Tennis and padel clubs, and the coaches who work for them, need a portable ball launching machine so that one player can drill without a partner. It stands near the baseline and plays drives, lobs and spin to both corners, while the player sets the drill from the far baseline, about 25 m away. The club owns the machine and repairs it, so worn drives and the battery must come out with hand tools. One person wheels it to the court and lifts it into a car.

It works outdoors in dry weather, among dust, ball felt and occasional drips. It must take standard tennis and padel balls, new or worn.

The maker is a light fabrication and assembly shop. The volume cannot pay for progressive press tools, and one fitter assembles each machine.

| Need | Target or limit |
|---|---|
| Yearly volume | 3,000 |
| Size ready to play | 450 wide, 600 deep, 850 mm high at most |
| Height packed for the car, without tools | 650 mm at most |
| Mass without balls | 25 kg at most |
| Balls | 63.5 to 68.6 mm, 56 to 59.4 g |
| Ball store | at least 100; must bear 145 heaped in |
| Ball speed | from 30 km/h or less to 120 km/h or more |
| Spin | topspin and backspin |
| Elevation | 10° or less to 50° or more |
| Aim to each side | at least 12° |
| Interval between balls | 2 to 8 s, with a new aim for each ball |
| Play per charge | at least 4 h of mixed drills |
| Rated power | 100 W |
| Load on the pull handle | 785 N downward |
| Switching off | feed stops at once, throwing parts within 15 s |

---

## What one shot demands

At 120 km/h a 58 g ball carries ½ × 0.058 × 33.3² = 32 J. The interval leaves 2 s to replace that energy, but the throw lasts milliseconds, so the energy must be stored beforehand. Speed, spin and both aims must be able to change between balls.

## Choosing the thrower and what moves

| Choice | At the brief's limits | Result |
|---|---|---|
| Air tube | needs pump and tank; gives no controlled spin | rejected |
| One wheel against a fixed shoe | ball rolls at half rim speed: 67 m/s, or 10,300 rpm on a 124 mm wheel; spin cannot reverse | rejected |
| Two wheels side by side | speed is easy, but unequal speeds give sidespin | rejected |
| Two wheels, one above the other | rims at ball speed, about 5,100 rpm; unequal speeds give topspin or backspin | chosen |
| Aim the whole machine | about 30 kg with balls; the store tilts too | rejected |
| Aim a head inside a still body | about 8 kg moves | chosen |

The order from the top is hopper, feeder, chute and head. The battery lies low at the rear, near the transport wheels.

## Wheels that store the throw

The wheels are 124 mm across and 58 mm wide, with a 41 mm gap. This squeezes a 67 mm ball by 26 mm. At 6,700 rpm the rim runs at 43.5 m/s. Allowing 7% for slowing and 3% for slip leaves 39 m/s, or 141 km/h. I size the structure for that speed.

Each wheel has about 0.0012 kg m² (0.5 kg at 49 mm), so the pair stores about 590 J. A 7% drop gives up 80 J, which covers the ball's 45 J and the losses. Recovery in 1.8 s needs 0.0012 × 49 / 1.8 = 0.033 N m per wheel. The motor's line from 7,000 rpm idle to 0.15 N m at 6,000 rpm gives 0.045 N m at 6,700 rpm. That is a narrow margin at full speed and a wide one at 120 km/h.

The wheels sit directly on the keyed 12 mm motor shafts, with no belt to replace. The tread is 1 mm hollow to centre the ball.

With the head low, the lower wheel dips through the base to about 40 mm above the ground, where a hand under the skirt could reach it. A bent tray, screwed on from below, closes off the wheel there and stays 5 mm clear of it even at the head's stop. The base has no other opening beside the wheel. Both wheels are still within a hand's reach through the front window; a guard that lets the ball pass has to be added. Felt that gathers in the tray comes out once its four screws are undone.

## Keeping recoil out of the aiming drives

The ball touches the wheels over about 96 mm, so the mean recoil is 44.5 / 0.096, about 460 N. The throw line crosses both the tilt axis and the pan axis, so a centred shot turns neither drive.

Recoil does rock the pan bearing. Its lever is 121 mm at 5° elevation, which gives 56 N m. Only 77 mm lie between the ground and the yoke's floor, so one double-row 3204 bearing, 20.6 mm high, has to take the moment, and 6.35 mm plates stiffen the base and the yoke floor around it. The peak force lies above the mean; bearing, stud and motor shafts have to be worked out for it.

| Axis | Needed | Available |
|---|---|---|
| Pan | 0.12 kg m² × 4.4 rad/s² = 0.5 N m, plus drag | 5.2 N m, 25°/s |
| Tilt | 5.1 kg × 9.81 × 0.022 m = 1.1 N m | 4 N m, 25°/s |
| Feed | 83 N × 0.5 × 0.069 m = 2.9 N m, if the turntable bears the whole heap; the stirrer's drag, still to be measured, comes on top | 3.5 N m, 5 peak |

Pan and tilt use the same stepper with a self-locking worm gearbox, so neither needs a brake. The pan crank's roller runs in a fixed slot; the tilt crank drives a link. At their weakest positions these multiply gearbox torque by about 2.1 and 1.6.

## One ball at a time

A turntable with four 72 mm pockets carries balls to a 76 mm drop hole. At 50°/s a pocket arrives every 1.8 s. A spring guard roofs the hole, and a soft finger stirs the heap. The chute hinges on the head and is held up by a stay, so its lip follows the wheels while its mouth stays under the hole. It is 70 mm wide at the lip, 1.4 mm more than the largest ball.

## Pieces and how they are made

I expect moulds to pay at 3,000 a year. Sheet parts stay on laser and brake.

| Pieces | Material | Process and its demands |
|---|---|---|
| Hopper, body shell, neck, turntable, chute | ABS | injection moulded; draft, with slides for side openings |
| Base, posts, yoke, scoop, hood, battery strap, panel | S235 | laser-cut, bent where needed, the base welded at two corners, powder-coated; reliefs at bends |
| Motor plate; side plate | S235; 6061-T6 | laser-cut, then reamed and tapped in a jig |
| Pan and yoke plates, cranks, links | S235 | laser-cut, holes finished in jigs, zinc-plated |
| Battery hatch, board shield, wheel guard | 5052-H32 | laser-cut; shield and guard bent |
| Throwing wheels | A380 hub, TPU tread, 6061-T6 bush | die-cast, overmoulded, turned true, balanced |
| Axle, pan stud, tilt pivots | 11SMnPb30 | turned |
| Bearing housing, feed hub, tie and stay bars | 6061-T6 | turned from bar |
| Transport wheels | PP, natural rubber | moulded; tyre stretched on |
| Drop guard; stirrer; finger | 301; C45; TPU | laser and bend; bent rod; cut tube |
| Pin bushes; roller | 303; acetal | turned |
| Battery pad; controller board | foam; FR4 | die-cut; assembled board |

Motors, gearboxes, bearings, battery, handle, feet, sensors and switches are bought.

## Pulling, packing and repair

Handle load runs through two posts into the base's rear wall, its welded lugs and the axle. With machine and balls, each transport wheel carries up to 540 N. At the axle's 10 mm clip groove that gives 540 × 24.6 / 98 = 135 MPa.

Two thumb screws release the hopper. The battery drops out through a hatch below. Build order is base, yoke, complete head, body shell, handle, feeder, panel, wheel guard, battery, hopper. The head lies in open saddles while its bearings are slid on.

The wheel motors' leads cross from yoke to frame in a slack arch between two clamps; the aiming motors' leads run slack from the motor to a clamp on the frame. The board's power and drive sockets all differ, so those leads cannot be swapped. Both aerials stand outside the metal shield.

## Check against the brief

| Target | Verdict |
|---|---|
| 3,000 a year | not shown; tooling cost and the fitter's hours per machine have to be worked out |
| Size | met: 400 × 540 × 760 mm |
| Packed height | met: 567 mm to the stirrer finger's tip |
| Mass | 22 kg nominal; my piece-by-piece estimate is 21.9 kg; to be weighed, and one person's lift into a car tried |
| Ball sizes | pockets, drop hole and chute clear 68.6 mm, the chute by only 1.4 mm in all; passage of worn, fluffy balls and grip on 63.5 mm to be tested |
| Store | about 30 litres level with the rear rim: 30 × 0.56 / 0.157 = 107 balls; count and 145-ball load to be tested |
| Speed | 141 km/h calculated; both ends to be tested |
| Spin | each wheel has its own speed; to be tested |
| Elevation, side aim | met: 5° to 60°, 15° each way |
| Interval and new aim | 1.8 s; with 0.1 s for the ramps, corner to corner takes 24 / 25 + 0.1 = 1.1 s and 10° to 50° takes 40 / 25 + 0.1 = 1.7 s; feeding, and a new aim within 2 s, to be tested |
| 4 h per charge | 25.6 V × 8 Ah = 205 Wh allows 51 W on average; to be tested |
| 100 W | shots at full speed take 80 / 1.8 = 44 W at the wheels; total to be tested |
| Handle, 785 N | the axle's 135 MPa leaves out notch, bumps and fatigue, which must be calculated; posts, welds and wheels to be load-tested |
| Switching off | feed power is cut at once; resistors should stop the wheels in about 10 s; to be tested |
| Control from 25 m | to be tested, with the feed's stop on command and on lost contact |
| Hand-tool repair | met: the battery's hatch and the drives are held by screws |
| Dust, felt, drips | the board has a shield, and the bearings of pan and wheel motors are sealed; the whole machine to be tested |

These weak spots stay open:

- Both throwing wheels can be touched through the front window until a guard is added there.
- Damp, clinging balls can jam the heap, and the last few may bridge. If tests confirm it, the finger's reach or the funnel's slope must change.
- Above about 18° elevation, a ball fed with the wheels at rest stays short of them until the head returns to its low end, so the controller must home the head before each start.
- The main switch at the rear is the only stop on the machine. The player faces the balls 25 m away, so the controller must stop the feed on the player's command and whenever it loses contact, even if a brief dropout then breaks off a drill. I have yet to ask the buyer whether the machine needs a second stop.



design.py (build123d, millimetres) builds the pieces and their assembly, and ends with product, the parts list, where each made piece names the folder of its shop programs. Its other words: bodies: what moves as one, the first standing still; joins: how the copies of a body hold; joints: a tree, each at 0 in the pose drawn; holds_by: the pair that keeps a setting, or hand, or load; loops: pins that close a linkage; cables: drawn only; order: each copy with the way it comes from, and how far; show: about six seconds of the product at work; along: threaded on before the wire is fixed; carries: the load of its use; yearly: how many are made in a year; spec: the ratings, loads, sizes and flows of such a product; drives: what moves each axis; tools: tool points with their payload. Part 1 of 4:

FILE: design.py
import math
from functools import cache

from build123d import *


# ---------------------------------------------------------------- sizes of the skin
WALL = 3
SKIRT_Z, BODY_TOP, NECK_TOP, HEIGHT = 50, 408, 437, 760
# Rows: z, front, half width, rear, radius of the front, radius of the sides, y of the widest place, radius of the front corners
BODY_ROWS = (
    (SKIRT_Z, -278, 182, 198, 328, 1040, -62, 40),
    (130, -269, 179, 196.5, 333, 1120, -55, 41),
    (210, -249, 172, 195, 332, 1210, -38, 43),
    (290, -211, 160, 193.5, 326, 1330, -5, 45),
    (355, -159, 147, 192.3, 314, 1430, 30, 48),
    (BODY_TOP, -87, 132, 191.3, 297, 1500, 58, 52),
)
HOPPER_ROWS = (
    (NECK_TOP, -98, 140, 192, 278, 1490, 38, 50),
    (485, -167, 157, 193, 293, 1390, 14, 45),
    (540, -218, 170, 194, 305, 1270, -7, 41),
    (605, -255, 182, 195.2, 317, 1140, -23, 38),
    (680, -279, 192, 196.6, 325, 1000, -34, 37),
    (HEIGHT, -287, 197.5, 198.1, 328, 880, -41, 36),
)
NECK_ROW = (-90, 133, 189, 290, 1500, 50, 50)
REAR_CORNER = 45  # the rear is flat between its corners
# Sunk panels: their depth at each row, and their bevel as pairs of places (inner crease, outer crease), across and up
BODY_FRONT_DEPTH = (12, 11, 7, 1, -5, -10)
BODY_FRONT_BEVEL = (((0, 110), (0, 73)), ((48, 112), (62, 76)), ((80, 125), (100, 96)), ((96, 160), (114, 152)), ((107, 215), (121, 213)), ((116, 270), (128, 268)), ((125, 320), (135, 330)))
BODY_SIDE_DEPTH = (5, 7, 7, 6, 2, -6)
BODY_SIDE_BEVEL = (((124, 390), (152, 392)), ((118, 325), (150, 322)), ((105, 262), (150, 250)), ((72, 206), (128, 180)), ((0, 161), (30, 133)), ((-86, 122), (-70, 98)), ((-190, 78), (-180, 60)))
HOPPER_FRONT_DEPTH = (-9, -4, 2, 8, 12, 14)
HOPPER_FRONT_BEVEL = (((0, 712), (0, 732)), ((42, 711), (52, 732)), ((76, 703), (94, 727)), ((95, 678), (111, 692)), ((105, 635), (120, 640)), ((116, 570), (130, 573)), ((132, 500), (144, 490)))
HOPPER_SIDE_DEPTH = (-5, 3, 7, 8, 8, 7)
HOPPER_SIDE_BEVEL = (((132, 450), (152, 450)), ((114, 520), (150, 528)), ((88, 585), (140, 618)), ((42, 628), (70, 668)), ((-42, 671), (-25, 698)), ((-135, 708), (-128, 727)), ((-225, 727), (-223, 739)))
SIDE_SWEEP = ((-240, -0.6), (0, 1), (210, 0.9))  # y, and the share of a side panel's depth there
BODY_CRESCENT = (399, 391, 376)  # z at the top of the step, at its root, and where its floor runs out
HOPPER_CRESCENT = (452, 460, 474)
WINDOW_LOW, WINDOW_HIGH, WINDOW_HALF, WINDOW_WIDEST = 119, 360, 95, 225
WINDOW_SILL_R, WINDOW_BROW_R, WINDOW_SIDE_R, WINDOW_CORNER = 700, 380, 560, 54
RIM = ((-310, 761.5), (-235, 754), (-170, 749), (-110, 740), (-38, 720), (42, 692))
LIP_OUT, LIP_HIGH, LIP_BEVEL = 2.5, 8, (3, 6)  # the bevel under the lip runs so far in and down
SLOT_TOP, SLOT_PITCH, SLOT_HIGH, SLOT_LONG, SLOT_STEP, SLOT_R = 620, 45, 25, 136, 13, 6
AXLE_Y, TYRE_D, TYRE_W, TRACK = 175, 150, 38, 306
AXLE_Z = TYRE_D / 2
ARCH_R, ARCH_X = TYRE_D / 2 + 4, TRACK / 2 - TYRE_W / 2 - 4
SKIRT_SCREW_Z, FRONT_SCREW_X, SIDE_SCREW_Y = 67, 124, 6
FOOT_X, FOOT_Y, FOOT_HIGH, FOOT_TOP_D, FOOT_SOLE_D = 138, -194, 30, 50, 35
RIM_D, RIM_BEAD, BEAD_T, TYRE_GRIP, SPOKES, SPOKE_T, WEB_SUNK, JOURNAL_D = 122, 2, 2, 1.5, 10, 2.2, 4, 10
TREAD_OVALS, TREAD_ROW, TREAD_BAND, OVAL, OVAL_DEEP = 22, 5.5, 11, (9, 13), 1.2

# ---------------------------------------------------------------- sizes of the frame
SHEET, SHEET_R, MEDIUM, MEDIUM_R, THIN, THIN_R = 3.04, 3.1, 2.28, 2.5, 1.52, 1.6  # stock of 11, 13 and 16 gauge, each with its bend radius
PLATE, LINK_T, CUT_PLAY = 6.35, 4.76, 0.3  # plate of 1/4 and 3/16 inch; the play of what is located in a laser-cut hole
CLEAR = {3: 3.4, 4: 4.5, 5: 5.5, 6: 6.6, 8: 9}
SUNK = {4: 8.96, 8: 17.92}  # countersinks for ISO 10642
PITCH = {3: 0.5, 4: 0.7, 5: 0.8, 6: 1, 8: 1.25, 10: 1.5, 12: 1.75}
CLINCH = {3: (4.2, 6.3, 1.5), 4: (5.4, 7.9, 2), 5: (6.4, 8.7, 2), 6: (8.7, 11, 4)}  # hole, body, height
BEND = SHEET + SHEET_R
BASE_Z = 51
BASE_TOP = BASE_Z + SHEET
BASE_FRONT, BASE_SIDE, LUG_X, AXLE_D = -250, 161, ARCH_X - 2, 12.7  # the axle is of 1/2 inch bar
TAB_WIDE, TAB_GAP = 24, 0.35
SEAM_GAP, SEAM_TOP = 0.2, 95  # the base's two rear corners are welded shut; they are drawn as root gaps, without their beads
CLIP_X, CLIP_GROOVE, CLIP_D, AXLE_SCREW_DEEP, AXLE_WASHER = LUG_X + 0.4, 1.25, 10, 11, (5.3, 15, 1.2)
AXLE_SHOULDER, AXLE_END = TRACK / 2 - TYRE_W / 2 - 1.2, TRACK / 2 + TYRE_W / 2 + 1.3
FOOT_STUD_TOP = BASE_TOP + 13
POST_X, POST_WIDE, POST_DEEP, POST_Y, POST_FOOT_Z = 56, 40, 12, 185, (94, 116)
POST_TOP = BODY_TOP - WALL
BATTERY, BATTERY_Y, PAD, STRAP_WIDE, STRAP_X, STRAP_PLAY = (160, 70, 112), 132, 6, 36, 98, 0.5
PAD_SIZE, PAD_CORNER = (BATTERY[0] - 20, STRAP_WIDE), 3
STRAP_TOP = BASE_Z + BATTERY[2] + PAD * 2 / 3
BATTERY_SOCKET, BATTERY_SOCKET_AT = (8, 8, 16), (-27, 30)  # XT60, in the right end
BAY_PLAY, BAY_NOTCH, HATCH, HATCH_Y, HATCH_SCREWS = 1, (26, 16), (228, 98), 128, ((96, 160), (50, 87))
WHEEL_GUARD, WHEEL_GUARD_HIGH, WHEEL_GUARD_SCREWS = (67.5, -187.5, -82.5), 19.3, ((85, -173), (85, -97))  # half width, front and rear of its floor
PANEL, PANEL_Z, PANEL_SCREWS = (128, 84), 324, (2 * POST_X, 68)
PANEL_PARTS = {"switch": (-15, 16), "fuse": (19, 16), "socket": (19, -18), "lamp": (-15, -18)}
SWITCH_CUT, FUSE_HOLE, SOCKET_HOLE, LAMP_HOLE = (28.5, 22), 12.5, 12.4, 8.4
BOARD, BOARD_CORNER, BOARD_T, BOARD_Z, BOARD_HOLES, BOARD_STANDOFF, SHIELD_STANDOFF = (190, 92), 3, 1.6, 226, (2 * POST_X, 80), 16, 20
BOARD_Y = POST_Y - BOARD_STANDOFF
SHIELD_Y = BOARD_Y - BOARD_T - SHIELD_STANDOFF
# The board's sockets, no two alike: the way that each faces, and its place along that edge
BOARD_PLUGS = {"supply": ((1, 0), 31), "upper": ((1, 0), 9.5), "lower": ((1, 0), -13.5), "tilt": ((1, 0), -33), "pan": ((-1, 0), -30), "panel": ((0, 1), -19), "feeder": ((0, 1), 18)}
CLAMP_X, CLAMP_REACH, CLAMP_BAND, SHELF_CLAMP, YOKE_CLAMP = 122, 14, 1.2, 13, (-68, 186)
CLIP_BASE, CLIP_BUNDLE, CLIP_RISE, SHIELD_LIP, LIP_GAP = 13, 6, 5, 21, 68
DECK_CLIPS = ((56, -36, 40), (92, 66, 100))  # adhesive cable clips under the deck: x, y and the heading of the leads
AERIAL_X, AERIAL_HOLE, AERIAL_D, AERIAL_L, AERIAL_PLUGS = 86, 6.4, 9, 50, ((-54, -0.5), (-87, 26.35))
HANDLE_X, HANDLE_Y, HANDLE_Z, HANDLE_BOSS_D, HANDLE_STAGE = 78, 215, (146, 383), 14, 290
HANDLE_FOOT, HANDLE_TOP, HANDLE_RISE, HANDLE_LEAN, HANDLE_TUBES = 96, 446, 56, 30, (22, 18.6, 15.2)
HANDLE_SEAT_Y = HANDLE_Y - 9

# ---------------------------------------------------------------- sizes of the feeder
BALL_D = 67
FEED_Y, WELL_R, DECK_Z, FUNNEL_Z, FUNNEL_SLOPE, COLLAR_IN = 35, 107, 395, 444, 20, 8.5
POCKETS, POCKET_R, POCKET_D, DROP_D = 4, 63, BALL_D + 5, BALL_D + 9
TURNTABLE_R, TURNTABLE_Z, TURNTABLE_HIGH, SOCKET_DEEP, SOCKET_PLAY = 104, 402, 40, 20, 0.15
FEED_HUB_AF, FEED_HUB_Z, FEED_SET_Z, FEED_SPIGOT_D, FEED_SPIGOT_HIGH, DECK_HOLE = 19.05, 397, 7, 16, 3.2, 24  # the hub is of 3/4 inch hexagon bar
FEED_HUB_HIGH = TURNTABLE_Z + TURNTABLE_HIGH - WALL - FEED_HUB_Z
STIRRER_D, STIRRER_IN, STIRRER_THREAD, STIRRER_POST, STIRRER_R, STIRRER_LEAN, STIRRER_ARM = 9.525, 15, 26, 38, 20, 42, 32
FINGER_D, FINGER_BORE, FINGER_L, FINGER_ON = 16, 9, 110, 30
TOP_OPENING_R, SLEEVE_HIGH, SLEEVE_PLAY, SLEEVE_WALL = WELL_R + 5, 11, 0.9, 2.6
RAMP_RIBS, RAMP_PITCH, CORNER_RAMPS = 12, 19, {(80, -24): (40, 58, 76), (80, 140): (112, 134)}  # the corners' ramps fan out from these places at these angles
SIDE_RAMPS, REAR_GUSSETS = range(-20, 141, 20), range(-90, 91, 36)
HOPPER_SCREW_Y, HOPPER_SCREW_IN, HOPPER_EAR_D, INSERT = 50, 11, 11.5, (5, 8)  # midway between the front and rear edges of the hopper's seat
DECK_FRONT_SCREW, DECK_REAR_SCREW = (100, -36), (POST_X, 163)
GUARD_Z, GUARD_T, GUARD_R, GUARD_SCREWS = 478, 0.91, 4, [(s * 11, y) for y in (161, 173) for s in (1, -1)]
GUARD_HALF, GUARD_ROOT_Y, GUARD_SLOPE, GUARD_LONG, GUARD_NOSE = 23, 155, 9, 84, 8
GUARD_WAIST, GUARD_WING, GUARD_WING_SPAN, GUARD_WING_RISE = 15, 6.5, (30, 70), 25
BALL_SENSOR, SENSOR_BOSS, SHELL_BOSS_HIGH = (POCKET_R, FEED_Y), 13, 11
GEARBOX, GEARBOX_END, GEARBOX_SHAFT = (58, 40), 18, 8  # the 58 x 40 worm gearbox of all three small drives
SHAFT_BORE = GEARBOX_SHAFT + 0.02  # reamed, for their D shafts
GEARBOX_HOLES = [(x, y) for x in (-35, 13) for y in (-15, 15)]

# ---------------------------------------------------------------- sizes of the head and its aiming drives
WHEEL_D, WHEEL_W, WHEEL_GAP, TREAD, TREAD_HOLLOW, WHEEL_RIBS, RIB_HALF = 124, 58, 41, 6, 1, 6, 15
WHEEL_LAND = WHEEL_D / 2 - TREAD - 3  # the radius inside the hub's rim
BUSH_D, BUSH_GRIP, BUSH_COLLAR_D, BUSH_COLLAR = 20, 0.04, 32, 9
MOTOR_D, MOTOR_L, MOTOR_PILOT, MOTOR_PCD = 60, 70, 24, 45
MOTOR_HOLES = [(a * MOTOR_PCD / math.sqrt(8), b * MOTOR_PCD / math.sqrt(8)) for a in (-1, 1) for b in (-1, 1)]
MOTOR_SHAFT, MOTOR_SHAFT_L, MOTOR_SHOULDER_D, MOTOR_SHOULDER, MOTOR_SHAFT_TAP = 12, 75, 15, 8.5, 12
KEY, KEY_L, KEY_SEAT, KEY_WAY, KEY_Z = 4, 16, 2.5, 1.8, MOTOR_SHAFT_L - 11  # DIN 6885 A, at the free end, where the shaft is not bent
BUSH_BORE, WHEEL_WASHER = MOTOR_SHAFT + 0.02, (5.3, 16, 2)
ELEVATION, ELEVATION_RANGE, TILT_OVERRUN, PAN_RANGE = 5, (5, 60), 1.5, 15
PAN_Y, TILT_Y, TILT_Z = -50, -108, 183
NIP = 22  # the wheels stand so far ahead of the tilt axis
WHEEL_AT = [(-NIP, s * (WHEEL_D + WHEEL_GAP) / 2) for s in (1, -1)]  # y and z in the head, upper wheel first
HEAD_X = WHEEL_W / 2 + BUSH_COLLAR + MOTOR_SHOULDER
PLATE_X = HEAD_X - PLATE
HOOD_Z, HOOD_SCREW, HEEL_R = (148, 169), (26, 138), 8
TIES, TIE_D, TIE_DEEP = ((-2, 154), (80, -26)), 15.875, 21  # two bars of 5/8 inch close the head to a frame, and the chute hinges on the lower
SCOOP_AT, SCOOP_SLOPE, SCOOP_L, SCOOP_EAR, SCOOP_EAR_HIGH, SCOOP_SCREWS = (68, -19), 18, 42, (8, 36), 15, (14, 8)
YOKE_Z, YOKE_X, YOKE_FRONT, SADDLE_WIDE, SADDLE_RISE = 77, 67.7, -71, 14, 25
YOKE_TOP = YOKE_Z + SHEET
YOKE_PLATE, YOKE_PLATE_SCREWS = (116, 66), ((48, -61), (48, -15))
PAN_PLATE_SCREWS, PAN_PLATE_TAIL = ((80, -66), (80, -20), (30, 39)), (42, 49)
BEARING, CIRCLIP, CIRCLIP_GROOVE = (20, 47, 20.6), (49.5, 1.75), 1.85  # 3204-2RS with its DIN 472 ring
HOUSING_FLANGE_D, HOUSING_FLANGE, HOUSING_D, HOUSING_HIGH, HOUSING_LEDGE_D, HOUSING_LEDGE, HOUSING_PCD = 88, 7.5, 56, 29, 41, 2.5, 74
HOUSING_HOLES = [(HOUSING_PCD / 2 * math.cos(math.radians(a)), HOUSING_PCD / 2 * math.sin(math.radians(a))) for a in (50, 130, 205, 335)]
BEARING_Z = BASE_Z - HOUSING_FLANGE + HOUSING_LEDGE
STUD_D, STUD_COLLAR, STUD_SHOULDER_D, STUD_DOWN, STUD_SPIGOT, STUD_UP, RELIEF = 40, 4, 26, 16, 6, 19, 2.5
STUD_DOWEL_R, STUD_DOWEL_D, STUD_WASHER = 15, 2.98, (10.5, 30, 2.5)  # the 3 mm dowel is pressed in
STUD_JOURNAL = BEARING[2] - 0.5  # it ends inside the bearing, so that the washer clamps the inner ring
UNIT_BORE, UNIT_SPAN, UNIT_WIDE, UNIT_FLANGE, UNIT_BOSS, UNIT_HIGH, UNIT_RING = 12, 48, 38, 5.5, 11.5, 16.5, (18, 15)  # KFL001 flange bearing
PIVOT_FLANGE_D, PIVOT_FLANGE, PIVOT_SPIGOT, PIVOT_L, PIVOT_SEAT, PIVOT_PCD = 34, 4, 5.5, 42, UNIT_BORE + 0.02, 25
PIVOT_HOLES = [(a * PIVOT_PCD / math.sqrt(8), b * PIVOT_PCD / math.sqrt(8)) for a in (-1, 1) for b in (-1, 1)]
CRANK_R, CRANK_T, CRANK_HUB_R, STEPPER_SHAFT_L = 34, 9.53, 12, 18  # cranks of 3/8 inch plate
PAN_DRIVE_Y, ROLLER_D, SLOT_PLAY, ROLLER_TRAVEL = PAN_Y + 105, 16, 0.4, 12
TILT_DRIVE, EAR, LINK_L = (-17, 107), (30, -46), 90
PIN_D, PIN_L, PIN_HEAD_D, PIN_HEAD, PIN_BORE = 8, 6, 13, 1, 5.2
ROLLER_BORE, ROLLER_L = PIN_D + 0.1, PIN_L - 0.3
PAN_SENSOR, TILT_SENSOR, SENSOR_GAP, SENSOR_L = (-PAN_PLATE_TAIL[0], 20), (-50, 177), 1.5, 40
CHUTE_HALF, CHUTE_WALL, CHUTE_TOP, CHUTE_DRAFT = 35, 2.4, 378, 0.6
CHUTE_THROAT, CHUTE_SPLAY = (100, 260), (15, 23)  # from here the walls open at these angles, rearward and upward
CHUTE_CENTRE, CHUTE_R, CHUTE_STEEP, CHUTE_LIP = (-47, 340.5), 178, 83, (-31.5, 163)
CHUTE_RIM = ((CHUTE_LIP[0] - 1, 120), (CHUTE_LIP[0] + 2, 206, 15), (62, 228, 90), (68, CHUTE_TOP))
KEEL_R, KEEL_T, KEEL_PLAY = 12, 2.8, 0.3
STAY_UNDER, STAY_BEARING, STAY_HEADING, STAY_DEEP = 10, -62, 171, 11  # the stay bar lies so far under the chute's floor, at this angle

# ---------------------------------------------------------------- catalogue sizes of bought units
FEEDER_BOX_H, FEEDER_MOTOR, FEEDER_MOTOR_L, FEEDER_OUT, FEEDER_FLAT_L, FEEDER_DEEP = 33, 31.5, 52, 15, 12, 6
FEEDER_BACK = GEARBOX_END - GEARBOX[0] - FEEDER_MOTOR_L
SWITCH_FACE, SWITCH_RIM, SWITCH_GRIP, SWITCH_DEPTH, SWITCH_TILT = (31, 25), 2.2, (0.8, 3), 17, 8
SWITCH_TAB_W, SWITCH_TAB_L, SWITCH_TABS = 6.3, 9, ((0, 0), (10, 0))
SPACER_STUD, SPACER_AF, SPACER_DEPTH = 6, 5.5, 6
EYE_OD, EYE_L, EYE_FLANGE, EYE_T = 10, 5.5, 15, 1
UNIT_SET_Z, UNIT_SET_WAYS = UNIT_HIGH - 2.4, ((1, 0, 0), (0, 1, 0))
THUMB_D, THUMB_COLLAR, THUMB_HIGH = 16, (8, 6), 12


# ---------------------------------------------------------------- lofted bodies of the skin
def pair(x, *rest):
    return [(x, *rest), (-x, *rest)]


def blend(heights, values, z):
    """The smooth curve through the values, at height z."""
    return sum(v * math.prod((z - b) / (a - b) for b in heights if b != a) for a, v in zip(heights, values))


def row_at(rows, z, inset=0.0):
    """The row at height z, of the skin or of a surface that lies inset under it."""
    heights, *columns = zip(*rows)
    row, above = ([blend(heights, c, h) for c in columns] for h in (z, z + 1))
    return inset_row(row, *(inset * math.hypot(1, b - a) for a, b in zip(row[:3], above)))


def inset_row(row, at_front, at_side=None, at_rear=None):
    front, half, rear, front_r, side_r, widest, corner = row
    at_side, at_rear = (at_front if v is None else v for v in (at_side, at_rear))
    return front + at_front, half - at_side, rear - at_rear, front_r - at_front, side_r - at_side, widest, corner - at_side


def front_y(row, x):
    return row[0] + row[3] - math.sqrt(row[3] ** 2 - x * x)


def side_x(row, y):
    return row[1] - row[4] + math.sqrt(row[4] ** 2 - (y - row[5]) ** 2)


def plan(row, z, inset=0.0):
    """The outline at height z: a bowed front, bowed sides, a flat rear and round corners."""
    x, rear = row[1], row[2]
    for _ in range(12):
        y = front_y(row, x)
        x = side_x(row, y)
    with BuildSketch() as outline:
        with BuildLine():
            ThreePointArc((-x, y), (0, row[0]), (x, y))
            for s in (1, -1):
                ThreePointArc((s * x, y), (s * row[1], row[5]), (s * side_x(row, rear), rear))
            Line((side_x(row, rear), rear), (-side_x(row, rear), rear))
        make_face()
        corners = outline.vertices().sort_by(Axis.Y)
        fillet(corners[:2], row[6])
        fillet(outline.vertices().sort_by(Axis.Y)[-2:], REAR_CORNER - inset)
    return Pos(0, 0, z) * outline.face()


def levels(z0, z1, count=11):
    return [z0 + (z1 - z0) * k / (count - 1) for k in range(count)]


@cache
def hull(rows, z0, z1, inset=0.0):
    return Solid.make_loft([plan(row_at(rows, z, inset), z, inset).outer_wire() for z in levels(z0, z1)])


def sunk_place(rows, depths, side, inset, u, z):
    """The place on the floor of a sunk panel: u is x on the front, and y on the right side."""
    row, depth = row_at(rows, z, inset), blend([r[0] for r in rows], depths, z)
    if side:
        return Vector(side_x(row, u) - depth * blend(*zip(*SIDE_SWEEP), u), u, z)
    return Vector(u, front_y(row, u) + depth, z)


def panel(rows, depths, bevel, side, inset):
    """What a sunk panel takes out of the hull: all that lies inside its bevel and outside its floor."""
    out = Vector(1, 0, 0) if side else Vector(0, -1, 0)
    flat = lambda p, level: p + out * (level - p.dot(out))
    floor = []
    for z in levels(rows[0][0] - 6, rows[-1][0] + 6):
        a, b, c = (sunk_place(rows, depths, side, inset, u, z) for u in ([y for y, _ in SIDE_SWEEP] if side else (-175, 0, 175)))
        floor.append(Wire([Edge.make_three_point_arc(a, b, c), *Wire.make_polygon([c, flat(c, -60), flat(a, -60), a], close=False).edges()]))
    if not side:
        bevel = [*(((-a, b), (-c, d)) for (a, b), (c, d) in bevel[:0:-1]), *bevel]
    deep, proud = [], []
    for inner, outer in bevel:
        root = sunk_place(rows, depths, side, 0, *inner)
        normal = (sunk_place(rows, depths, side, 0, inner[0] + 1, inner[1]) - root).cross(sunk_place(rows, depths, side, 0, inner[0], inner[1] + 1) - root).normalized()
        crest = sunk_place(rows, depths, side, 0, *outer)
        crest += out * max((sunk_place(rows, (0,) * len(rows), side, 0, *outer) - crest).dot(out), 3)
        slope = crest - root
        facing = (normal - slope.normalized() * normal.dot(slope.normalized())).normalized()
        shift = (normal + facing) * (-inset / (1 + normal.dot(facing)))
        deep.append(root - slope * 0.25 + shift)
        proud.append(crest + slope * 0.3 + shift)
    rings = [[flat(p, -40) for p in deep], deep, proud, [flat(p, 330) for p in proud]]
    wires = []
    for ring in rings:
        back = [ring[-1], ring[0]]
        if side:
            back.insert(1, ring[0] + Vector(0, ring[-1].Y - ring[0].Y - 5, 0))
        wires.append(Wire([Edge.make_spline(ring, parameters=list(range(len(ring)))), *Wire.make_polygon(back, close=False).edges()]))
    return Solid.make_loft(wires, ruled=True).cut(Solid.make_loft(floor))


def crescent(rows, heights, inset):
    """The crescent step in the front next to the neck."""
    top, root, end = heights
    row, way = row_at(rows, top), math.copysign(1, top - root)
    a, b = Vector(0, row[0], root), Vector(0, row_at(rows, end)[0], end)
    normal = (b - a).cross(Vector(way, 0, 0)).normalized()
    with BuildPart() as step:
        with BuildSketch(Plane(a - normal * inset, x_dir=(1, 0, 0), z_dir=normal)):
            Rectangle(300, 130)
        extrude(amount=40)
        with Locations(Plane((0, row[0] + row[3], top), z_dir=(0, 0, way))):
            Cone(row[3] - inset + 4, row[3] - inset - 4, 160, rotation=(0, 0, 90), mode=Mode.SUBTRACT)
    return step.part


def sculpted(rows, z0, z1, inset, front, side, step):
    with BuildPart() as form:
        add(hull(rows, z0, z1, inset))
        add(panel(rows, *front, False, inset), mode=Mode.SUBTRACT)
        right = panel(rows, *side, True, inset)
        add(right, mode=Mode.SUBTRACT)
        add(right.mirror(Plane.YZ), mode=Mode.SUBTRACT)
        add(crescent(rows, step, inset), mode=Mode.SUBTRACT)
    return form.part


@cache
def body_form(inset=0.0):
    """The body as one solid, or with an inset the room inside it."""
    return sculpted(BODY_ROWS, SKIRT_Z - inset, BODY_TOP - inset, inset, (BODY_FRONT_DEPTH, BODY_FRONT_BEVEL), (BODY_SIDE_DEPTH, BODY_SIDE_BEVEL), BODY_CRESCENT)


@cache
def over_rim(drop):
    """All that lies above the hopper's rim, lowered by drop."""
    line = [(y, z - drop) for y, z in RIM]
    with BuildPart() as sky:
        with BuildSketch(Plane.YZ):
            with BuildLine():
                Spline(*line)
                Polyline(line[-1], (300, line[-1][1]), (300, 900), (-400, 900), (-400, line[0][1]), line[0])
            make_face()
        extrude(amount=300, both=True)
    return sky.part


@cache
def hopper_form(inset=0.0):
    """The hopper as one solid with its bevelled lip, or with an inset the room inside it."""
    top = HEIGHT + 4 + inset
    with BuildPart() as form:
        add(hull(HOPPER_ROWS, 660, top + 1, inset - LIP_OUT) & over_rim(LIP_HIGH + LIP_BEVEL[1] - inset / 4))
        underside = form.faces().filter_by(lambda face: face.normal_at().Z < -0.9).edges()
        chamfer([edge for edge in form.faces().filter_by(GeomType.BSPLINE).edges() if edge in underside], *LIP_BEVEL)
        add(sculpted(HOPPER_ROWS, NECK_TOP + inset, top, inset, (HOPPER_FRONT_DEPTH, HOPPER_FRONT_BEVEL), (HOPPER_SIDE_DEPTH, HOPPER_SIDE_BEVEL), HOPPER_CRESCENT))
    return form.part


@cache
def window():
    """Four bows with round corners."""
    with BuildSketch(Plane.XZ.offset(360)) as near:
        with Locations((0, WINDOW_HIGH - WINDOW_BROW_R)):
            Circle(WINDOW_BROW_R)
        for x, z, r in ((0, WINDOW_LOW + WINDOW_SILL_R, WINDOW_SILL_R), *pair(WINDOW_SIDE_R - WINDOW_HALF, WINDOW_WIDEST, WINDOW_SIDE_R)):
            with Locations((x, z)):
                Circle(r, mode=Mode.INTERSECT)
        fillet(near.vertices(), WINDOW_CORNER)
    return extrude(near.sketch, amount=-250, mode=Mode.PRIVATE)


@cache
def slots():
    with BuildPart() as cutter:
        with BuildSketch(Plane.XZ.offset(150)):
            for k in range(3):
                with Locations((0, SLOT_TOP - k * SLOT_PITCH)):
                    RectangleRounded(SLOT_LONG - k * SLOT_STEP, SLOT_HIGH, SLOT_R)
        extrude(amount=220)
    return cutter.part


@cache
def arches():
    """The rear corners of the skirt are open for the transport wheels."""
    with BuildPart() as cutter:
        with BuildSketch(Plane.YZ.offset(ARCH_X - 4)):
            with BuildLine():
                arc = CenterArc((AXLE_Y, AXLE_Z), ARCH_R, 90, 86)
                Polyline(arc @ 1, (AXLE_Y - ARCH_R - 3, 30), (260, 30), (260, AXLE_Z + ARCH_R), arc @ 0)
            make_face()
        extrude(amount=74)
        split(bisect_by=Plane((ARCH_X, 0, AXLE_Z + ARCH_R), z_dir=(1, 0, -0.02)))  # draft
        mirror(about=Plane.YZ)
    return cutter.part


# ---------------------------------------------------------------- features that many pieces share
UP = (Align.CENTER, Align.CENTER, Align.MIN)
DOWN = (Align.CENTER, Align.CENTER, Align.MAX)


def facing(origin, way, x=None):
    """A place whose z points that way."""
    return Plane(origin, x_dir=x, z_dir=way).location


def corners(wide, high):
    return [(a * wide / 2, b * high / 2) for a in (-1, 1) for b in (-1, 1)]


def holes(places, d):
    """Round holes in the sketch at hand."""
    with Locations(*places):
        Circle(d / 2, mode=Mode.SUBTRACT)


def outline(*points):
    """A face from corners (x, y) or (x, y, radius)."""
    with BuildSketch() as shape:
        with BuildLine():
            Polyline(*(p[:2] for p in points), close=True)
        make_face()
        for x, y, *radius in points:
            if radius:
                fillet(shape.vertices().sort_by_distance((x, y, 0))[0], radius[0])
    return shape.sketch


def turned(*points):
    """A solid of revolution about z from corners (r, z) or (r, z, radius)."""
    with BuildPart() as solid:
        with BuildSketch(Plane.XZ):
            add(outline(*points))
        revolve(axis=Axis.Z)
    return solid.part


def peg(x, y, z0, z1, d, draft=1.0):
    """A round boss or core pin, d across at z0, that narrows toward z1."""
    return Solid.make_cone(d / 2, d / 2 - abs(z1 - z0) * math.tan(math.radians(draft)), abs(z1 - z0), Plane((x, y, z0), z_dir=(0, 0, z1 - z0)))


def tapped(d, deep):
    """A blind tapped hole that goes down from z = 0, with the core hole under its thread."""
    core, floor = (d - PITCH[d]) / 2, -deep - 2 * PITCH[d]
    return turned((0, 0), (d / 2, 0), (d / 2, -deep), (core, -deep), (core, floor), (0, floor - 0.6 * core))


def hexagon(across, z0, z1, turn=0, draft=0):
    with BuildPart() as prism:
        with BuildSketch(Plane.XY.offset(z0)):
            RegularPolygon(across / 2, 6, major_radius=False, rotation=turn)
        extrude(amount=z1 - z0, taper=draft)
    return prism.part


def countersink(d):
    """The cone for a screw's head, down from z = 0."""
    return turned((0, 0), (SUNK[d] / 2, 0), (0, -SUNK[d] / 2))


def fold(sheet, a, b, t=SHEET, r=SHEET_R, angle=90):
    """Adds a bend along the edge a to b of a sheet that lies to its left, and gives the flange's plane: x from the edge's middle, y outward."""
    a, b = (sheet.from_local_coords(p) for p in (a, b))
    edge = Plane((a + b) / 2, x_dir=a - b, z_dir=sheet.z_dir)
    axis = Axis(edge.origin + sheet.z_dir * (t + r if angle > 0 else -r), edge.x_dir * math.copysign(1, angle))
    end = Face(Wire.make_polygon([a, b, b + sheet.z_dir * t, a + sheet.z_dir * t]))
    add(Solid.revolve(end, abs(angle), axis))
    spin = lambda v: v.rotate(Axis((0, 0, 0), axis.direction), abs(angle))
    return Plane(axis.position + spin(edge.origin - axis.position), x_dir=edge.x_dir, z_dir=spin(edge.z_dir))


def flange(sheet, a, b, long, t=SHEET, r=SHEET_R, angle=90, corner=3, drilled=(), d=0):
    """Adds a bend and a plain flange beyond it, with holes of diameter d."""
    plane, half = fold(sheet, a, b, t, r, angle), math.dist(a, b) / 2
    round_ = (corner,) if corner else ()
    with BuildSketch() as leaf:
        add(outline((-half, 0), (half, 0), (half, long, *round_), (-half, long, *round_)))
        if drilled:
            holes(drilled, d)
    add(Solid.extrude(plane * leaf.face(), plane.z_dir * t))
    return plane


# ---------------------------------------------------------------- mouldings of the skin
@cache
def skirt_spots():
    """Where the four skirt screws meet the outside of the body, and the way it faces there: right side, right front, left front, left side."""
    rays = [((0, SIDE_SCREW_Y), (1, 0, 0)), ((FRONT_SCREW_X, 0), (0, -1, 0)), ((-FRONT_SCREW_X, 0), (0, -1, 0)), ((0, SIDE_SCREW_Y), (-1, 0, 0))]
    skin = hull(BODY_ROWS, SKIRT_Z, BODY_TOP, 0.0)
    return [max(skin.find_intersection_points(Axis((*start, SKIRT_SCREW_Z), way)), key=lambda hit: hit[0].dot(Vector(way))) for start, way in rays]


@cache
def shell_bosses():
    """Two bosses under the body's top for the front screws of the neck."""
    return [peg(x, y, POST_TOP + 1, POST_TOP - SHELL_BOSS_HIGH, 8.6) for x, y in pair(*DECK_FRONT_SCREW)]


@cache
def top_holes():
    """The opening for the feeder's well, and the holes for the neck's screws."""
    return [peg(0, FEED_Y, POST_TOP - 1, BODY_TOP + 1, 2 * TOP_OPENING_R, 2), *(peg(x, y, BODY_TOP + 1, POST_TOP - SHELL_BOSS_HIGH - 1, 3.5, 0.5) for x, y in pair(*DECK_FRONT_SCREW)), *(peg(x, y, BODY_TOP + 1, POST_TOP - 1, 5.2) for x, y in pair(*DECK_REAR_SCREW))]


@cache
def rear_openings():
    """For the switch panel and for the bosses of the pull handle."""
    with BuildPart() as cutter:
        with BuildSketch(Plane.XZ.offset(-POST_Y)):
            with Locations((0, PANEL_Z)):
                RectangleRounded(PANEL[0] + 2, PANEL[1] + 2, 6)
            with Locations(*(p for z in HANDLE_Z for p in pair(POST_X, z))):
                Circle(HANDLE_BOSS_D / 2 + 0.5)
        extrude(amount=-100)
    return cutter.part


def make_body_shell():
    with BuildPart() as shell:
        add(body_form())
        add(body_form(WALL), mode=Mode.SUBTRACT)
        add(shell_bosses())
        add([window(), arches(), rear_openings(), *top_holes()], mode=Mode.SUBTRACT)
        with Locations(*(facing(p, n) for p, n in skirt_spots())):
            Cylinder(CLEAR[5] / 2, 4 * WALL, mode=Mode.SUBTRACT)
    return shell.part


def neck_prism(inset, z0, z1, draft=1.0):
    """The neck's outline, so far inside the band, narrowing upward."""
    insets = (inset, inset + (z1 - z0) * math.tan(math.radians(draft)))
    return Solid.make_loft([plan(inset_row(NECK_ROW, i), z, i).outer_wire() for i, z in zip(insets, (z0, z1))], ruled=True)


HOPPER_SCREWS = pair(side_x(NECK_ROW, HOPPER_SCREW_Y) - HOPPER_SCREW_IN, HOPPER_SCREW_Y)


@cache
def hopper_mouth():
    """The sleeve in the hopper's floor that goes over the neck's collar, and the opening in it, which leaves two ears for thumb screws."""
    top = NECK_TOP + SLEEVE_HIGH
    ears = [peg(x, y, NECK_TOP - 1, top, HOPPER_EAR_D).cut(peg(x, y, top, NECK_TOP - 1, CLEAR[4] + 0.8)) for x, y in HOPPER_SCREWS]
    return neck_prism(COLLAR_IN - SLEEVE_PLAY - SLEEVE_WALL, NECK_TOP + 1, top), neck_prism(COLLAR_IN - SLEEVE_PLAY, NECK_TOP - 1, top + 1, -0.6).cut(*ears)


def funnel_at(x, y):
    return FUNNEL_Z + (math.hypot(x, y - FEED_Y) - WELL_R) * math.tan(math.radians(FUNNEL_SLOPE))


@cache
def hopper_room():
    """The room for the balls. Ribs brace the wall against the sleeve; those in front, at the sides and round the corners lead the last balls over the neck's collar."""
    sleeve, ribs, top = hopper_mouth()[0], [], NECK_TOP + SLEEVE_HIGH - 0.5
    ramps = [((k - (RAMP_RIBS - 1) / 2) * RAMP_PITCH, FEED_Y, 0) for k in range(RAMP_RIBS)] + [(0, y, s * 90) for y in SIDE_RAMPS for s in (1, -1)]
    ramps += [(s * x, y, s * turn) for (x, y), turns in CORNER_RAMPS.items() for turn in turns for s in (1, -1)]
    gussets = [(x, FEED_Y, 180) for x in REAR_GUSSETS]
    for x, y, turn in ramps + gussets:
        out = Vector(0, -1, 0).rotate(Axis.Z, turn)
        root = max((hit for hit, _ in sleeve.find_intersection_points(Axis((x, y, top), out))), key=out.dot) - out * 1.2
        z = top if turn == 180 else funnel_at(root.X, root.Y) + 1.5
        end = Pos(root.X, root.Y, z) * Rot(0, 0, turn) * Rot(91, 0, 0) * outline((0.7, 0), (-0.7, 0), (-1.1, -36), (1.1, -36)).face()
        ribs.append(Solid.extrude(end, Vector(0, -140, 0).rotate(Axis.X, -FUNNEL_SLOPE).rotate(Axis.Z, turn)))
    return hopper_form(WALL).cut(sleeve).cut(*ribs)


def make_hopper():
    with BuildPart() as hopper:
        add(hopper_form())
        add(hopper_room(), mode=Mode.SUBTRACT)
        add([over_rim(0), slots(), hopper_mouth()[1]], mode=Mode.SUBTRACT)
    return hopper.part


def neck_form(inset):
    """The neck as one solid, or with an inset the room under it: band, collar, funnel and the well of the turntable."""
    rise, reach = math.tan(math.radians(FUNNEL_SLOPE)), 110
    lip = FUNNEL_Z - inset * 0.7
    with BuildPart() as form:
        add(neck_prism(inset, BODY_TOP, NECK_TOP - inset))
        add(neck_prism(COLLAR_IN + inset, NECK_TOP - inset, 490))
        with Locations((0, FEED_Y)):
            add(turned((0, DECK_Z + WALL - inset), (WELL_R - 1 + inset, DECK_Z + WALL - inset), (WELL_R + inset, lip), (WELL_R + inset + reach, lip + reach * rise), (WELL_R + inset + reach, 500), (0, 500)), mode=Mode.SUBTRACT)
        add([peg(x, y, NECK_TOP - inset, 470, HOPPER_EAR_D + 2 * (SLEEVE_PLAY + inset), -1) for x, y in HOPPER_SCREWS], mode=Mode.SUBTRACT)  # bays for the hopper's ears
    return form.part


def make_neck():
    """The band between body and hopper. Inside it are the funnel, the feed deck with its drop hole, and the screw wells."""
    screws = pair(*DECK_FRONT_SCREW) + pair(*DECK_REAR_SCREW)
    with BuildPart() as neck:
        add(neck_form(0))
        room = neck_form(WALL)
        add(room, mode=Mode.SUBTRACT)
        with Locations((0, FEED_Y)):
            add(turned((0, DECK_Z), (WELL_R + WALL - 1, DECK_Z), (WELL_R + WALL - 0.73, BODY_TOP), (WELL_R - 0.78, BODY_TOP), (WELL_R - 1, DECK_Z + WALL), (0, DECK_Z + WALL)))
        add([peg(x, y, BODY_TOP, 470, 13.4, -0.7) & room for x, y in screws])
        add([peg(x, y, GUARD_Z, funnel_at(x, y) - 2, 8.2, -1) for x, y in GUARD_SCREWS])
        add(peg(*BALL_SENSOR, DECK_Z + 1, DECK_Z - SENSOR_BOSS, 14))
        add([peg(x, y, NECK_TOP - 1, NECK_TOP - INSERT[1] - 3.5, 2 * INSERT[0] + 0.4) for x, y in HOPPER_SCREWS])
        with Locations(*((x, y, NECK_TOP) for x, y in HOPPER_SCREWS)):
            Cylinder(INSERT[0] / 2, INSERT[1] + 1.5, align=DOWN, mode=Mode.SUBTRACT)
        add([peg(x, y, BODY_TOP + WALL, 480, 9, -0.7) for x, y in screws], mode=Mode.SUBTRACT)
        add([peg(x, y, GUARD_Z, GUARD_Z - 14, 3.5, 0.5) for x, y in GUARD_SCREWS], mode=Mode.SUBTRACT)
        add([peg(x, y, GUARD_Z - 16, BODY_TOP, 3.6, -1) for x, y in GUARD_SCREWS], mode=Mode.SUBTRACT)
        with BuildSketch(Plane.XY.offset(BODY_TOP)):
            with Locations(*screws):
                Circle(CLEAR[4] / 2)
        extrude(amount=WALL, mode=Mode.SUBTRACT)
        with BuildSketch(Plane.XY.offset(DECK_Z - SENSOR_BOSS)):
            with Locations((0, FEED_Y + POCKET_R)):
                Circle(DROP_D / 2)
            with Locations((0, FEED_Y)):
                Circle(DECK_HOLE / 2)
            with Locations(*((-y, FEED_Y + x) for x, y in GEARBOX_HOLES)):
                Circle(CLEAR[4] / 2)
            with Locations(BALL_SENSOR):
                Circle(4)
        extrude(amount=SENSOR_BOSS + WALL, mode=Mode.SUBTRACT)
    return neck.part


# ---------------------------------------------------------------- the feeder
def make_turntable():
    """Four pockets carry one ball each over the deck to the drop hole."""
    top, wall = TURNTABLE_HIGH, 2.4
    r = POCKET_D / 2
    with BuildPart() as turntable:
        with Locations((0, 0, top - WALL)):
            Cone(TURNTABLE_R, TURNTABLE_R - 0.1, WALL, align=UP)
        with PolarLocations(POCKET_R, POCKETS, start_angle=90):
            add(turned((0, 0), (r + wall, 0), (r + wall + 0.5, top - WALL), (0, top - WALL)))
            add(turned((0, 0), (r, 0), (r + 0.5, top - 2), (r + 2.5, top), (0, top)), mode=Mode.SUBTRACT)
        with Locations((0, 0, top)), PolarLocations(0, POCKETS, start_angle=45):  # ribs between the pockets keep the heap moving
            add(Solid.make_loft([Wire.make_polygon([(x, y, z) for x, y in ((x0, -w), (x1, -w), (x1, w), (x0, w))]) for x0, x1, w, z in ((32, TURNTABLE_R - 4, 1.1, 0), (36, TURNTABLE_R - 30, 0.9, 8))], ruled=True))
        add(hexagon(FEED_HUB_AF + 2 * WALL + 1, top - WALL - SOCKET_DEEP, top - WALL, 30, -1))  # the socket for the hub
        add(hexagon(FEED_HUB_AF + SOCKET_PLAY + 2 * SOCKET_DEEP * math.tan(math.radians(0.5)), top - WALL - SOCKET_DEEP, top - WALL, 30, 0.5), mode=Mode.SUBTRACT)
        with BuildSketch(Plane.XY.offset(top - WALL)):
            Circle(FEED_SPIGOT_D / 2 + SOCKET_PLAY)
        extrude(amount=WALL, mode=Mode.SUBTRACT)
    return turntable.part


def make_feed_hub():
    """Stands on the end of the 8 mm D shaft, which passes through the deck, with a set screw on the flat."""
    r, top, end = FEED_SPIGOT_D / 2, FEED_HUB_HIGH, FEED_HUB_HIGH + FEED_SPIGOT_HIGH
    with BuildPart() as hub:
        add(hexagon(FEED_HUB_AF, 0, top))
        add(turned((0, top), (r, top), (r, end - 0.5), (r - 0.5, end), (0, end)))
        Cylinder(SHAFT_BORE / 2, DECK_Z + FEEDER_OUT - FEED_HUB_Z, align=UP, mode=Mode.SUBTRACT)
        with Locations((0, 0, end)):
            add(tapped(10, STIRRER_IN + 1), mode=Mode.SUBTRACT)
        with Locations(facing((0, 0, FEED_SET_Z), (0, 1, 0))):
            Cylinder(2.5, FEED_HUB_AF, align=UP, mode=Mode.SUBTRACT)
    return hub.part


def make_stirrer():
    """A round post past the guard's nose, which leans out above it. The feeder's turning screws it tighter."""
    with BuildPart() as stirrer:
        with BuildLine(Plane.XZ) as path:
            post = Line((0, 0), (0, STIRRER_POST))
            bend = JernArc(post @ 1, post % 1, STIRRER_R, -STIRRER_LEAN)
            PolarLine(bend @ 1, STIRRER_ARM, direction=bend % 1)
        with BuildSketch():
            Circle(STIRRER_D / 2)
        sweep(path=path.line)
        chamfer(stirrer.faces().filter_by(GeomType.PLANE).edges(), 0.8)
        with Locations((0, 0, 0.8)):
            Cylinder(5, STIRRER_THREAD - 0.8, align=UP)
    return stirrer.part


def make_stirrer_finger():
    """A tube of 85 Shore A on the stirrer's end. It breaks the arches in the heap, and gives way before a ball is wedged."""
    with BuildPart() as finger:
        with BuildSketch():
            Circle(FINGER_D / 2)
            Circle(FINGER_BORE / 2, mode=Mode.SUBTRACT)
        extrude(amount=FINGER_L)
    return finger.part


def make_drop_guard():
    """A leaf spring that roofs the drop hole, so that only the ball in the pocket falls. It slopes to shed balls, and its turned-up edges ride over one that is half in."""
    sheet, half, waist, rear, (near, far) = Plane.XY, GUARD_HALF, GUARD_WAIST, GUARD_SCREWS[-1][1] + 7, GUARD_WING_SPAN
    with BuildPart() as guard:
        with BuildSketch():
            add(outline((-half, GUARD_ROOT_Y), (half, GUARD_ROOT_Y), (half, rear, 5), (-half, rear, 5)))
            holes(GUARD_SCREWS, CLEAR[4])
        extrude(amount=GUARD_T)
        leaf = fold(sheet, (-half, GUARD_ROOT_Y), (half, GUARD_ROOT_Y), GUARD_T, GUARD_R, -GUARD_SLOPE)
        with BuildSketch(leaf):
            right = [(half, 0), (half, near - 3, 3), (waist - 2, near - 3, 1.4), (waist - 2, near, 1.4), (waist, near), (waist, far), (waist - 2, far), (GUARD_NOSE, GUARD_LONG, 7)]
            add(outline(*right, *((-x, *rest) for x, *rest in right[::-1])))
        extrude(amount=GUARD_T)
        for edge in (((waist, near), (waist, far)), ((-waist, far), (-waist, near))):
            flange(leaf, *edge, GUARD_WING, GUARD_T, GUARD_R, GUARD_WING_RISE, corner=3)
    return guard.part

# ---------------------------------------------------------------- the frame
def skirt_tab(point, normal):
    """The edge of the base from which a tab rises along the skirt, the tab's angle, and how far up it the screw passes."""
    level = Vector(normal.X, normal.Y).normalized()
    lean, along = math.asin(normal.Z), Vector(-level.Y, level.X) * (TAB_WIDE / 2)
    back, drop = WALL + TAB_GAP + BEND, SKIRT_SCREW_Z - BASE_Z - BEND
    middle = point - level * ((back - drop * normal.Z) / math.cos(lean))
    return *(((middle + along * s).X, (middle + along * s).Y) for s in (-1, 1)), 90 + math.degrees(lean), (drop - back * normal.Z) / math.cos(lean)


PAN_PLATE_THREADS = [*((x, PAN_Y + y) for x, y in HOUSING_HOLES), *(p for at in PAN_PLATE_SCREWS for p in pair(*at))]


def wheel_well():
    """The lower wheel dips through the base here."""
    with BuildSketch() as well:
        add(outline((-73, -189, 25), (73, -189, 25), (73, PAN_Y - 31, 25), (-73, PAN_Y - 31, 25)))
        holes([(0, PAN_Y)], HOUSING_FLANGE_D - 6)
    return well.sketch


def battery_bay():
    """The battery comes out downward through here, with its plug through the notch."""
    x, front, rear = BATTERY[0] / 2 + BAY_PLAY, BATTERY_Y - BATTERY[1] / 2 - BAY_PLAY, BATTERY_Y + BATTERY[1] / 2 + BAY_PLAY
    return outline((-x, front, 5), (x + BAY_NOTCH[0], front, 4), (x + BAY_NOTCH[0], front + BAY_NOTCH[1], 4), (x, front + BAY_NOTCH[1], 3), (x, rear, 5), (-x, rear, 5))


def roller_track(wide):
    """The pan roller's slot, whose end stops the pan at 16 degrees."""
    with BuildSketch() as track:
        with Locations((0, PAN_DRIVE_Y - CRANK_R + ROLLER_TRAVEL / 2 - 0.5)):
            SlotCenterToCenter(ROLLER_TRAVEL + 1, wide, rotation=90)
    return track.sketch


def make_base():
    """A tray inside the skirt. Its rear wall is welded to both lugs, and so takes the handle's load to the axle."""
    sheet = Plane.XY.offset(BASE_Z)
    side, front = (skirt_tab(*spot) for spot in skirt_spots()[:2])
    lug, rear = LUG_X - BEND, POST_Y - SHEET_R
    back, wing, high = lug - 3, LUG_X - SHEET - SEAM_GAP, POST_FOOT_Z[1] + 10 - BASE_Z - BEND
    walls = [((BASE_SIDE, -200), (BASE_SIDE, -14)), ((BASE_SIDE, 26), (BASE_SIDE, 86))]
    half = [(98, BASE_FRONT), (98, BASE_FRONT + 8), *front[:2], (150, -214), (150, -200), *walls[0], (BASE_SIDE - 6, -14), (BASE_SIDE - 6, -8), *side[:2], (BASE_SIDE - 6, 20), (BASE_SIDE - 6, 26), *walls[1], (lug - 6, 86), (lug - 6, 96), (lug, 96), (lug, rear - 4), (back, rear - 4), (back, rear)]
    flip = lambda a, b: ((-b[0], b[1]), (-a[0], a[1]))
    with BuildPart() as base:
        with BuildSketch(sheet):
            add(outline(*half, *((-x, y) for x, y in half[::-1])))
            add(wheel_well(), mode=Mode.SUBTRACT)
            add(battery_bay(), mode=Mode.SUBTRACT)
            add(roller_track(PIN_HEAD_D + 3), mode=Mode.SUBTRACT)
            holes(pair(FOOT_X, FOOT_Y), 10 + CUT_PLAY)
            holes([(0, PAN_Y)], HOUSING_D + 2 * CUT_PLAY)
            holes(PAN_PLATE_THREADS, CLEAR[6])
            holes([p for at in ((STRAP_X, BATTERY_Y), *HATCH_SCREWS, *WHEEL_GUARD_SCREWS) for p in pair(*at)], CLINCH[5][0])
            holes(pair(112, 30), 44)
        extrude(amount=SHEET)
        flange(sheet, (-98, BASE_FRONT), (98, BASE_FRONT), 14)
        for a, b in walls:
            flange(sheet, a, b, 16)
            flange(sheet, *flip(a, b), 16)
        for a, b, angle, up in (side, front):
            for edge in ((a, b), flip(a, b)):
                flange(sheet, *edge, up + 10, angle=angle, drilled=[(0, up)], d=CLINCH[5][0])
        with BuildSketch(fold(sheet, (back, rear), (-back, rear))):
            right = [(back, 0), (wing, 8), (wing, SEAM_TOP - BASE_Z - BEND), (POST_X + POST_WIDE, high, 10)]
            add(outline(*right, *((-x, *rest) for x, *rest in right[::-1])))
            holes([p for z in POST_FOOT_Z for p in pair(POST_X, z - BASE_Z - BEND)], CLEAR[5])
        extrude(amount=SHEET)
        for edge, x in ((((lug, 96), (lug, rear - 4)), LUG_X - SHEET), (flip((lug, 96), (lug, rear - 4)), -LUG_X)):
            fold(sheet, *edge)
            with BuildSketch(Plane.YZ.offset(x)):
                add(outline((96, BASE_Z + BEND), (rear - 4, BASE_Z + BEND), (POST_Y + SHEET, BASE_Z + BEND + 8), (POST_Y + SHEET, SEAM_TOP), (150, SEAM_TOP, 20), (96, AXLE_Z - 3, 5)))
                holes([(AXLE_Y, AXLE_Z)], AXLE_D + CUT_PLAY)
            extrude(amount=SHEET)
    return base.part


def make_post():
    """A channel from the base to the neck that carries board, panel and handle. It is the same left and right."""
    sheet = Plane((0, POST_Y, 0), x_dir=(1, 0, 0), z_dir=(0, -1, 0))
    bend = THIN + THIN_R
    half, foot, top = POST_WIDE / 2 - bend, POST_FOOT_Z[0] - 10, POST_TOP - bend
    with BuildPart() as post:
        with BuildSketch(sheet):
            right = [(half - 3, foot, 3), (half - 3, foot + 4), (half, foot + 4), (half, top - 8), (half - 3, top - 8), (half - 3, top)]
            add(outline(*right, *((-x, *rest) for x, *rest in right[::-1])))
            holes([(0, z) for z in (*POST_FOOT_Z, *HANDLE_Z)], CLINCH[5][0])
            holes([(0, BOARD_Z + s * BOARD_HOLES[1] / 2) for s in (1, -1)], CLINCH[3][0])
            holes([(0, PANEL_Z + s * PANEL_SCREWS[1] / 2) for s in (1, -1)], CLINCH[4][0])
        extrude(amount=THIN)
        flange(sheet, (half, foot + 4), (half, top - 8), POST_DEEP - bend, THIN, THIN_R)
        flange(sheet, (-half, top - 8), (-half, foot + 4), POST_DEEP - bend, THIN, THIN_R)
        reach = POST_Y - bend - DECK_REAR_SCREW[1]
        flange(sheet, (half - 3, top), (3 - half, top), reach + 8, THIN, THIN_R, drilled=[(0, reach)], d=CLINCH[4][0])
    return post.part


def make_battery_strap():
    """A cage for the battery, which the hatch presses up into a foam pad between its legs and two lips."""
    half, deep, bend = BATTERY[0] / 2 + STRAP_PLAY - THIN_R, BATTERY[1] / 2 + STRAP_PLAY - THIN_R, THIN + THIN_R
    sheet, y = Plane.XY.offset(STRAP_TOP), STRAP_WIDE / 2
    leg = STRAP_TOP - THIN_R - BASE_TOP - bend
    reach = STRAP_X - half - bend - THIN_R
    with BuildPart() as strap:
        with BuildSketch(sheet):
            Rectangle(2 * half, STRAP_WIDE)
            Rectangle(STRAP_WIDE, 2 * deep)
        extrude(amount=THIN)
        for s in (1, -1):
            flange(sheet, (s * y, s * deep), (-s * y, s * deep), 30, THIN, THIN_R, -90, corner=5)
            down = flange(sheet, (s * half, -s * y), (s * half, s * y), leg, THIN, THIN_R, -90, corner=0)
            flange(down, (y, leg), (-y, leg), reach + 9, THIN, THIN_R, corner=5, drilled=[(0, reach)], d=CLEAR[5] + 0.5)
    return strap.part


def make_battery_hatch():
    """Shuts the base's bay from below and carries the battery."""
    with BuildPart() as hatch:
        with BuildSketch():
            with Locations((0, HATCH_Y)):
                RectangleRounded(*HATCH, 10)
            holes([p for at in HATCH_SCREWS for p in pair(*at)], CLEAR[5])
            holes(pair(STRAP_X, BATTERY_Y), CLINCH[5][1] + 1.3)
        extrude(amount=MEDIUM)
    return hatch.part


def make_wheel_guard():
    """A tray under the base that closes off the lower wheel from below. Its rear wall passes under the flange of the bearing housing."""
    (half, front, rear), bend, relief = WHEEL_GUARD, MEDIUM + MEDIUM_R, 2
    middle, side, end = (front + rear) / 2, (rear - front) / 2 - relief, half - relief
    wall, high = WHEEL_GUARD_HIGH - 2 * bend, WHEEL_GUARD_HIGH - bend - 0.8
    screw_x, screw_y = WHEEL_GUARD_SCREWS[1]
    reach = screw_x - half - bend - MEDIUM_R
    with BuildPart() as guard:
        with BuildSketch():
            with Locations((0, middle)):
                Rectangle(2 * half, 2 * side)
                Rectangle(2 * end, rear - front)
        extrude(amount=MEDIUM)
        for s in (1, -1):
            up = flange(Plane.XY, (s * half, middle - s * side), (s * half, middle + s * side), wall, MEDIUM, MEDIUM_R, corner=0)
            flange(up, (side, wall), (-side, wall), reach + 9, MEDIUM, MEDIUM_R, -90, corner=5, drilled=pair(screw_y - middle, reach), d=CLEAR[5])
        flange(Plane.XY, (-end, front), (end, front), high, MEDIUM, MEDIUM_R)
        with BuildSketch(fold(Plane.XY, (end, rear), (-end, rear), MEDIUM, MEDIUM_R)):
            notch = HOUSING_FLANGE_D / 2 - 7
            right = [(end, 0), (end, high), (notch, high), (notch, high - HOUSING_FLANGE)]
            add(outline(*right, *((-x, *rest) for x, *rest in right[::-1])))
        extrude(amount=MEDIUM)
    return guard.part


def make_battery_pad():
    with BuildPart() as pad:
        with BuildSketch():
            RectangleRounded(*PAD_SIZE, PAD_CORNER)
        extrude(amount=PAD)
    return pad.part


def make_panel():
    """Carries main switch, charging socket with its fuse, and lamp."""
    with BuildPart() as panel_:
        with BuildSketch():
            RectangleRounded(*PANEL, 5)
            holes(corners(*PANEL_SCREWS), CLEAR[4])
            with Locations(PANEL_PARTS["switch"]):
                Rectangle(*SWITCH_CUT, mode=Mode.SUBTRACT)
            for part, d in (("fuse", FUSE_HOLE), ("socket", SOCKET_HOLE), ("lamp", LAMP_HOLE)):
                holes([PANEL_PARTS[part]], d)
        extrude(amount=THIN)
    return panel_.part


def make_controller_board():
    """Bluetooth controller, receiver for the remote, two wheel drivers with their brakes, two stepper drivers and the feeder's bridge."""
    with BuildPart() as board:
        with BuildSketch():
            RectangleRounded(*BOARD, BOARD_CORNER)
            holes(corners(*BOARD_HOLES), 3.2)
        extrude(amount=BOARD_T)
    return board.part


def make_board_shield():
    """Keeps drips and felt off the board. Its lip is the aerials' ground plane, and its shelf carries the clamps of the moving cables."""
    x, y = BOARD[0] / 2, BOARD[1] / 2 + 3
    with BuildPart() as shield:
        with BuildSketch():
            right = [(x, 3 - y), (x, y), (LIP_GAP / 2, y), (LIP_GAP / 2, y - 2, 1)]
            add(outline(*right, *((-a, *rest) for a, *rest in right[::-1])))
            holes(corners(*BOARD_HOLES), CLEAR[3])
        extrude(amount=THIN)
        for s in (1, -1):
            lip = [(s * x, y), (s * LIP_GAP / 2, y)][::s]
            flange(Plane.XY, *lip, SHIELD_LIP, THIN, THIN_R, -90, drilled=[(s * (AERIAL_X - (x + LIP_GAP / 2) / 2), SHIELD_LIP / 2)], d=AERIAL_HOLE)
        shelf = fold(Plane.XY, (-x, 3 - y), (x, 3 - y), THIN, THIN_R)
        with BuildSketch(shelf):
            right = [(x, 0), (x, 3), (CLAMP_X + 8, 3, 3), (CLAMP_X + 8, 2 * SHELF_CLAMP - 3, 3)]
            add(outline(*right, *((-a, *rest) for a, *rest in right[::-1])))
            holes(pair(CLAMP_X - CLAMP_REACH, SHELF_CLAMP), CLINCH[4][0])
        extrude(amount=THIN)
    return shield.part


def make_axle():
    """Runs through both lugs of the base, between two E-clips, with a journal at each end."""
    r, j = AXLE_D / 2, JOURNAL_D / 2
    end = [(r, CLIP_X), (CLIP_D / 2, CLIP_X), (CLIP_D / 2, CLIP_X + CLIP_GROOVE), (r, CLIP_X + CLIP_GROOVE), (r, AXLE_SHOULDER - 0.3), (r - 0.3, AXLE_SHOULDER), (j, AXLE_SHOULDER), (j, AXLE_END - 0.4), (j - 0.4, AXLE_END), (0, AXLE_END)]
    with BuildPart() as axle:
        add(turned(*((x, -z) for x, z in end[::-1]), *end))
        with Locations(*(facing((0, 0, s * AXLE_END), (0, 0, s)) for s in (1, -1))):
            add(tapped(5, AXLE_SCREW_DEEP), mode=Mode.SUBTRACT)
    return axle.part


@cache
def wheel_pockets(way):
    """The ten sectors on one side of a transport wheel, shallow and deep in turn."""
    r, half, slant = RIM_D / 2 - 2.5, TYRE_W / 2 - 1, math.radians(180 / SPOKES)
    tip = SPOKE_T / 2 / math.sin(slant)
    with BuildSketch(Plane.XY.offset(way * half)) as sector:
        add(outline((tip, 0, 1.8), (tip + r, -r * math.tan(slant)), (tip + r, r * math.tan(slant))))
        Circle(r, mode=Mode.INTERSECT)
        fillet(sector.vertices().sort_by(Axis.X)[-2:], 2)
    pockets = []
    for k, deep in enumerate((WEB_SUNK, 2 * half - WEB_SUNK - SPOKE_T)[::-way]):
        with BuildPart() as pocket:
            extrude(sector.sketch, amount=deep, dir=(0, 0, -way), taper=1)
            fillet(pocket.edges().group_by(Axis.Z)[(way - 1) // 2], 0.8)
        pockets += [pocket.solid().rotate(Axis.Z, (2 * n + k - 0.5) * 360 / SPOKES) for n in range(SPOKES // 2)]
    return pockets


def make_wheel_centre():
    """A rim with a bead at each edge for the tyre, the nave, and ten spokes between which the web lies left and right in turn."""
    r, half, nave = RIM_D / 2, TYRE_W / 2 - 1, TYRE_W / 2 + 1
    side = [(r, half - BEAD_T - 0.6), (r + RIM_BEAD, half - BEAD_T), (r + RIM_BEAD - 0.05, half), (7.3, half), (7.2, nave), (JOURNAL_D / 2 + 0.32, nave), (JOURNAL_D / 2 + 0.13, 0)]
    with BuildPart() as centre:
        add(turned(*side, *((x, -z) for x, z in side[-2::-1])))
        add(wheel_pockets(1) + wheel_pockets(-1), mode=Mode.SUBTRACT)
    return centre.part
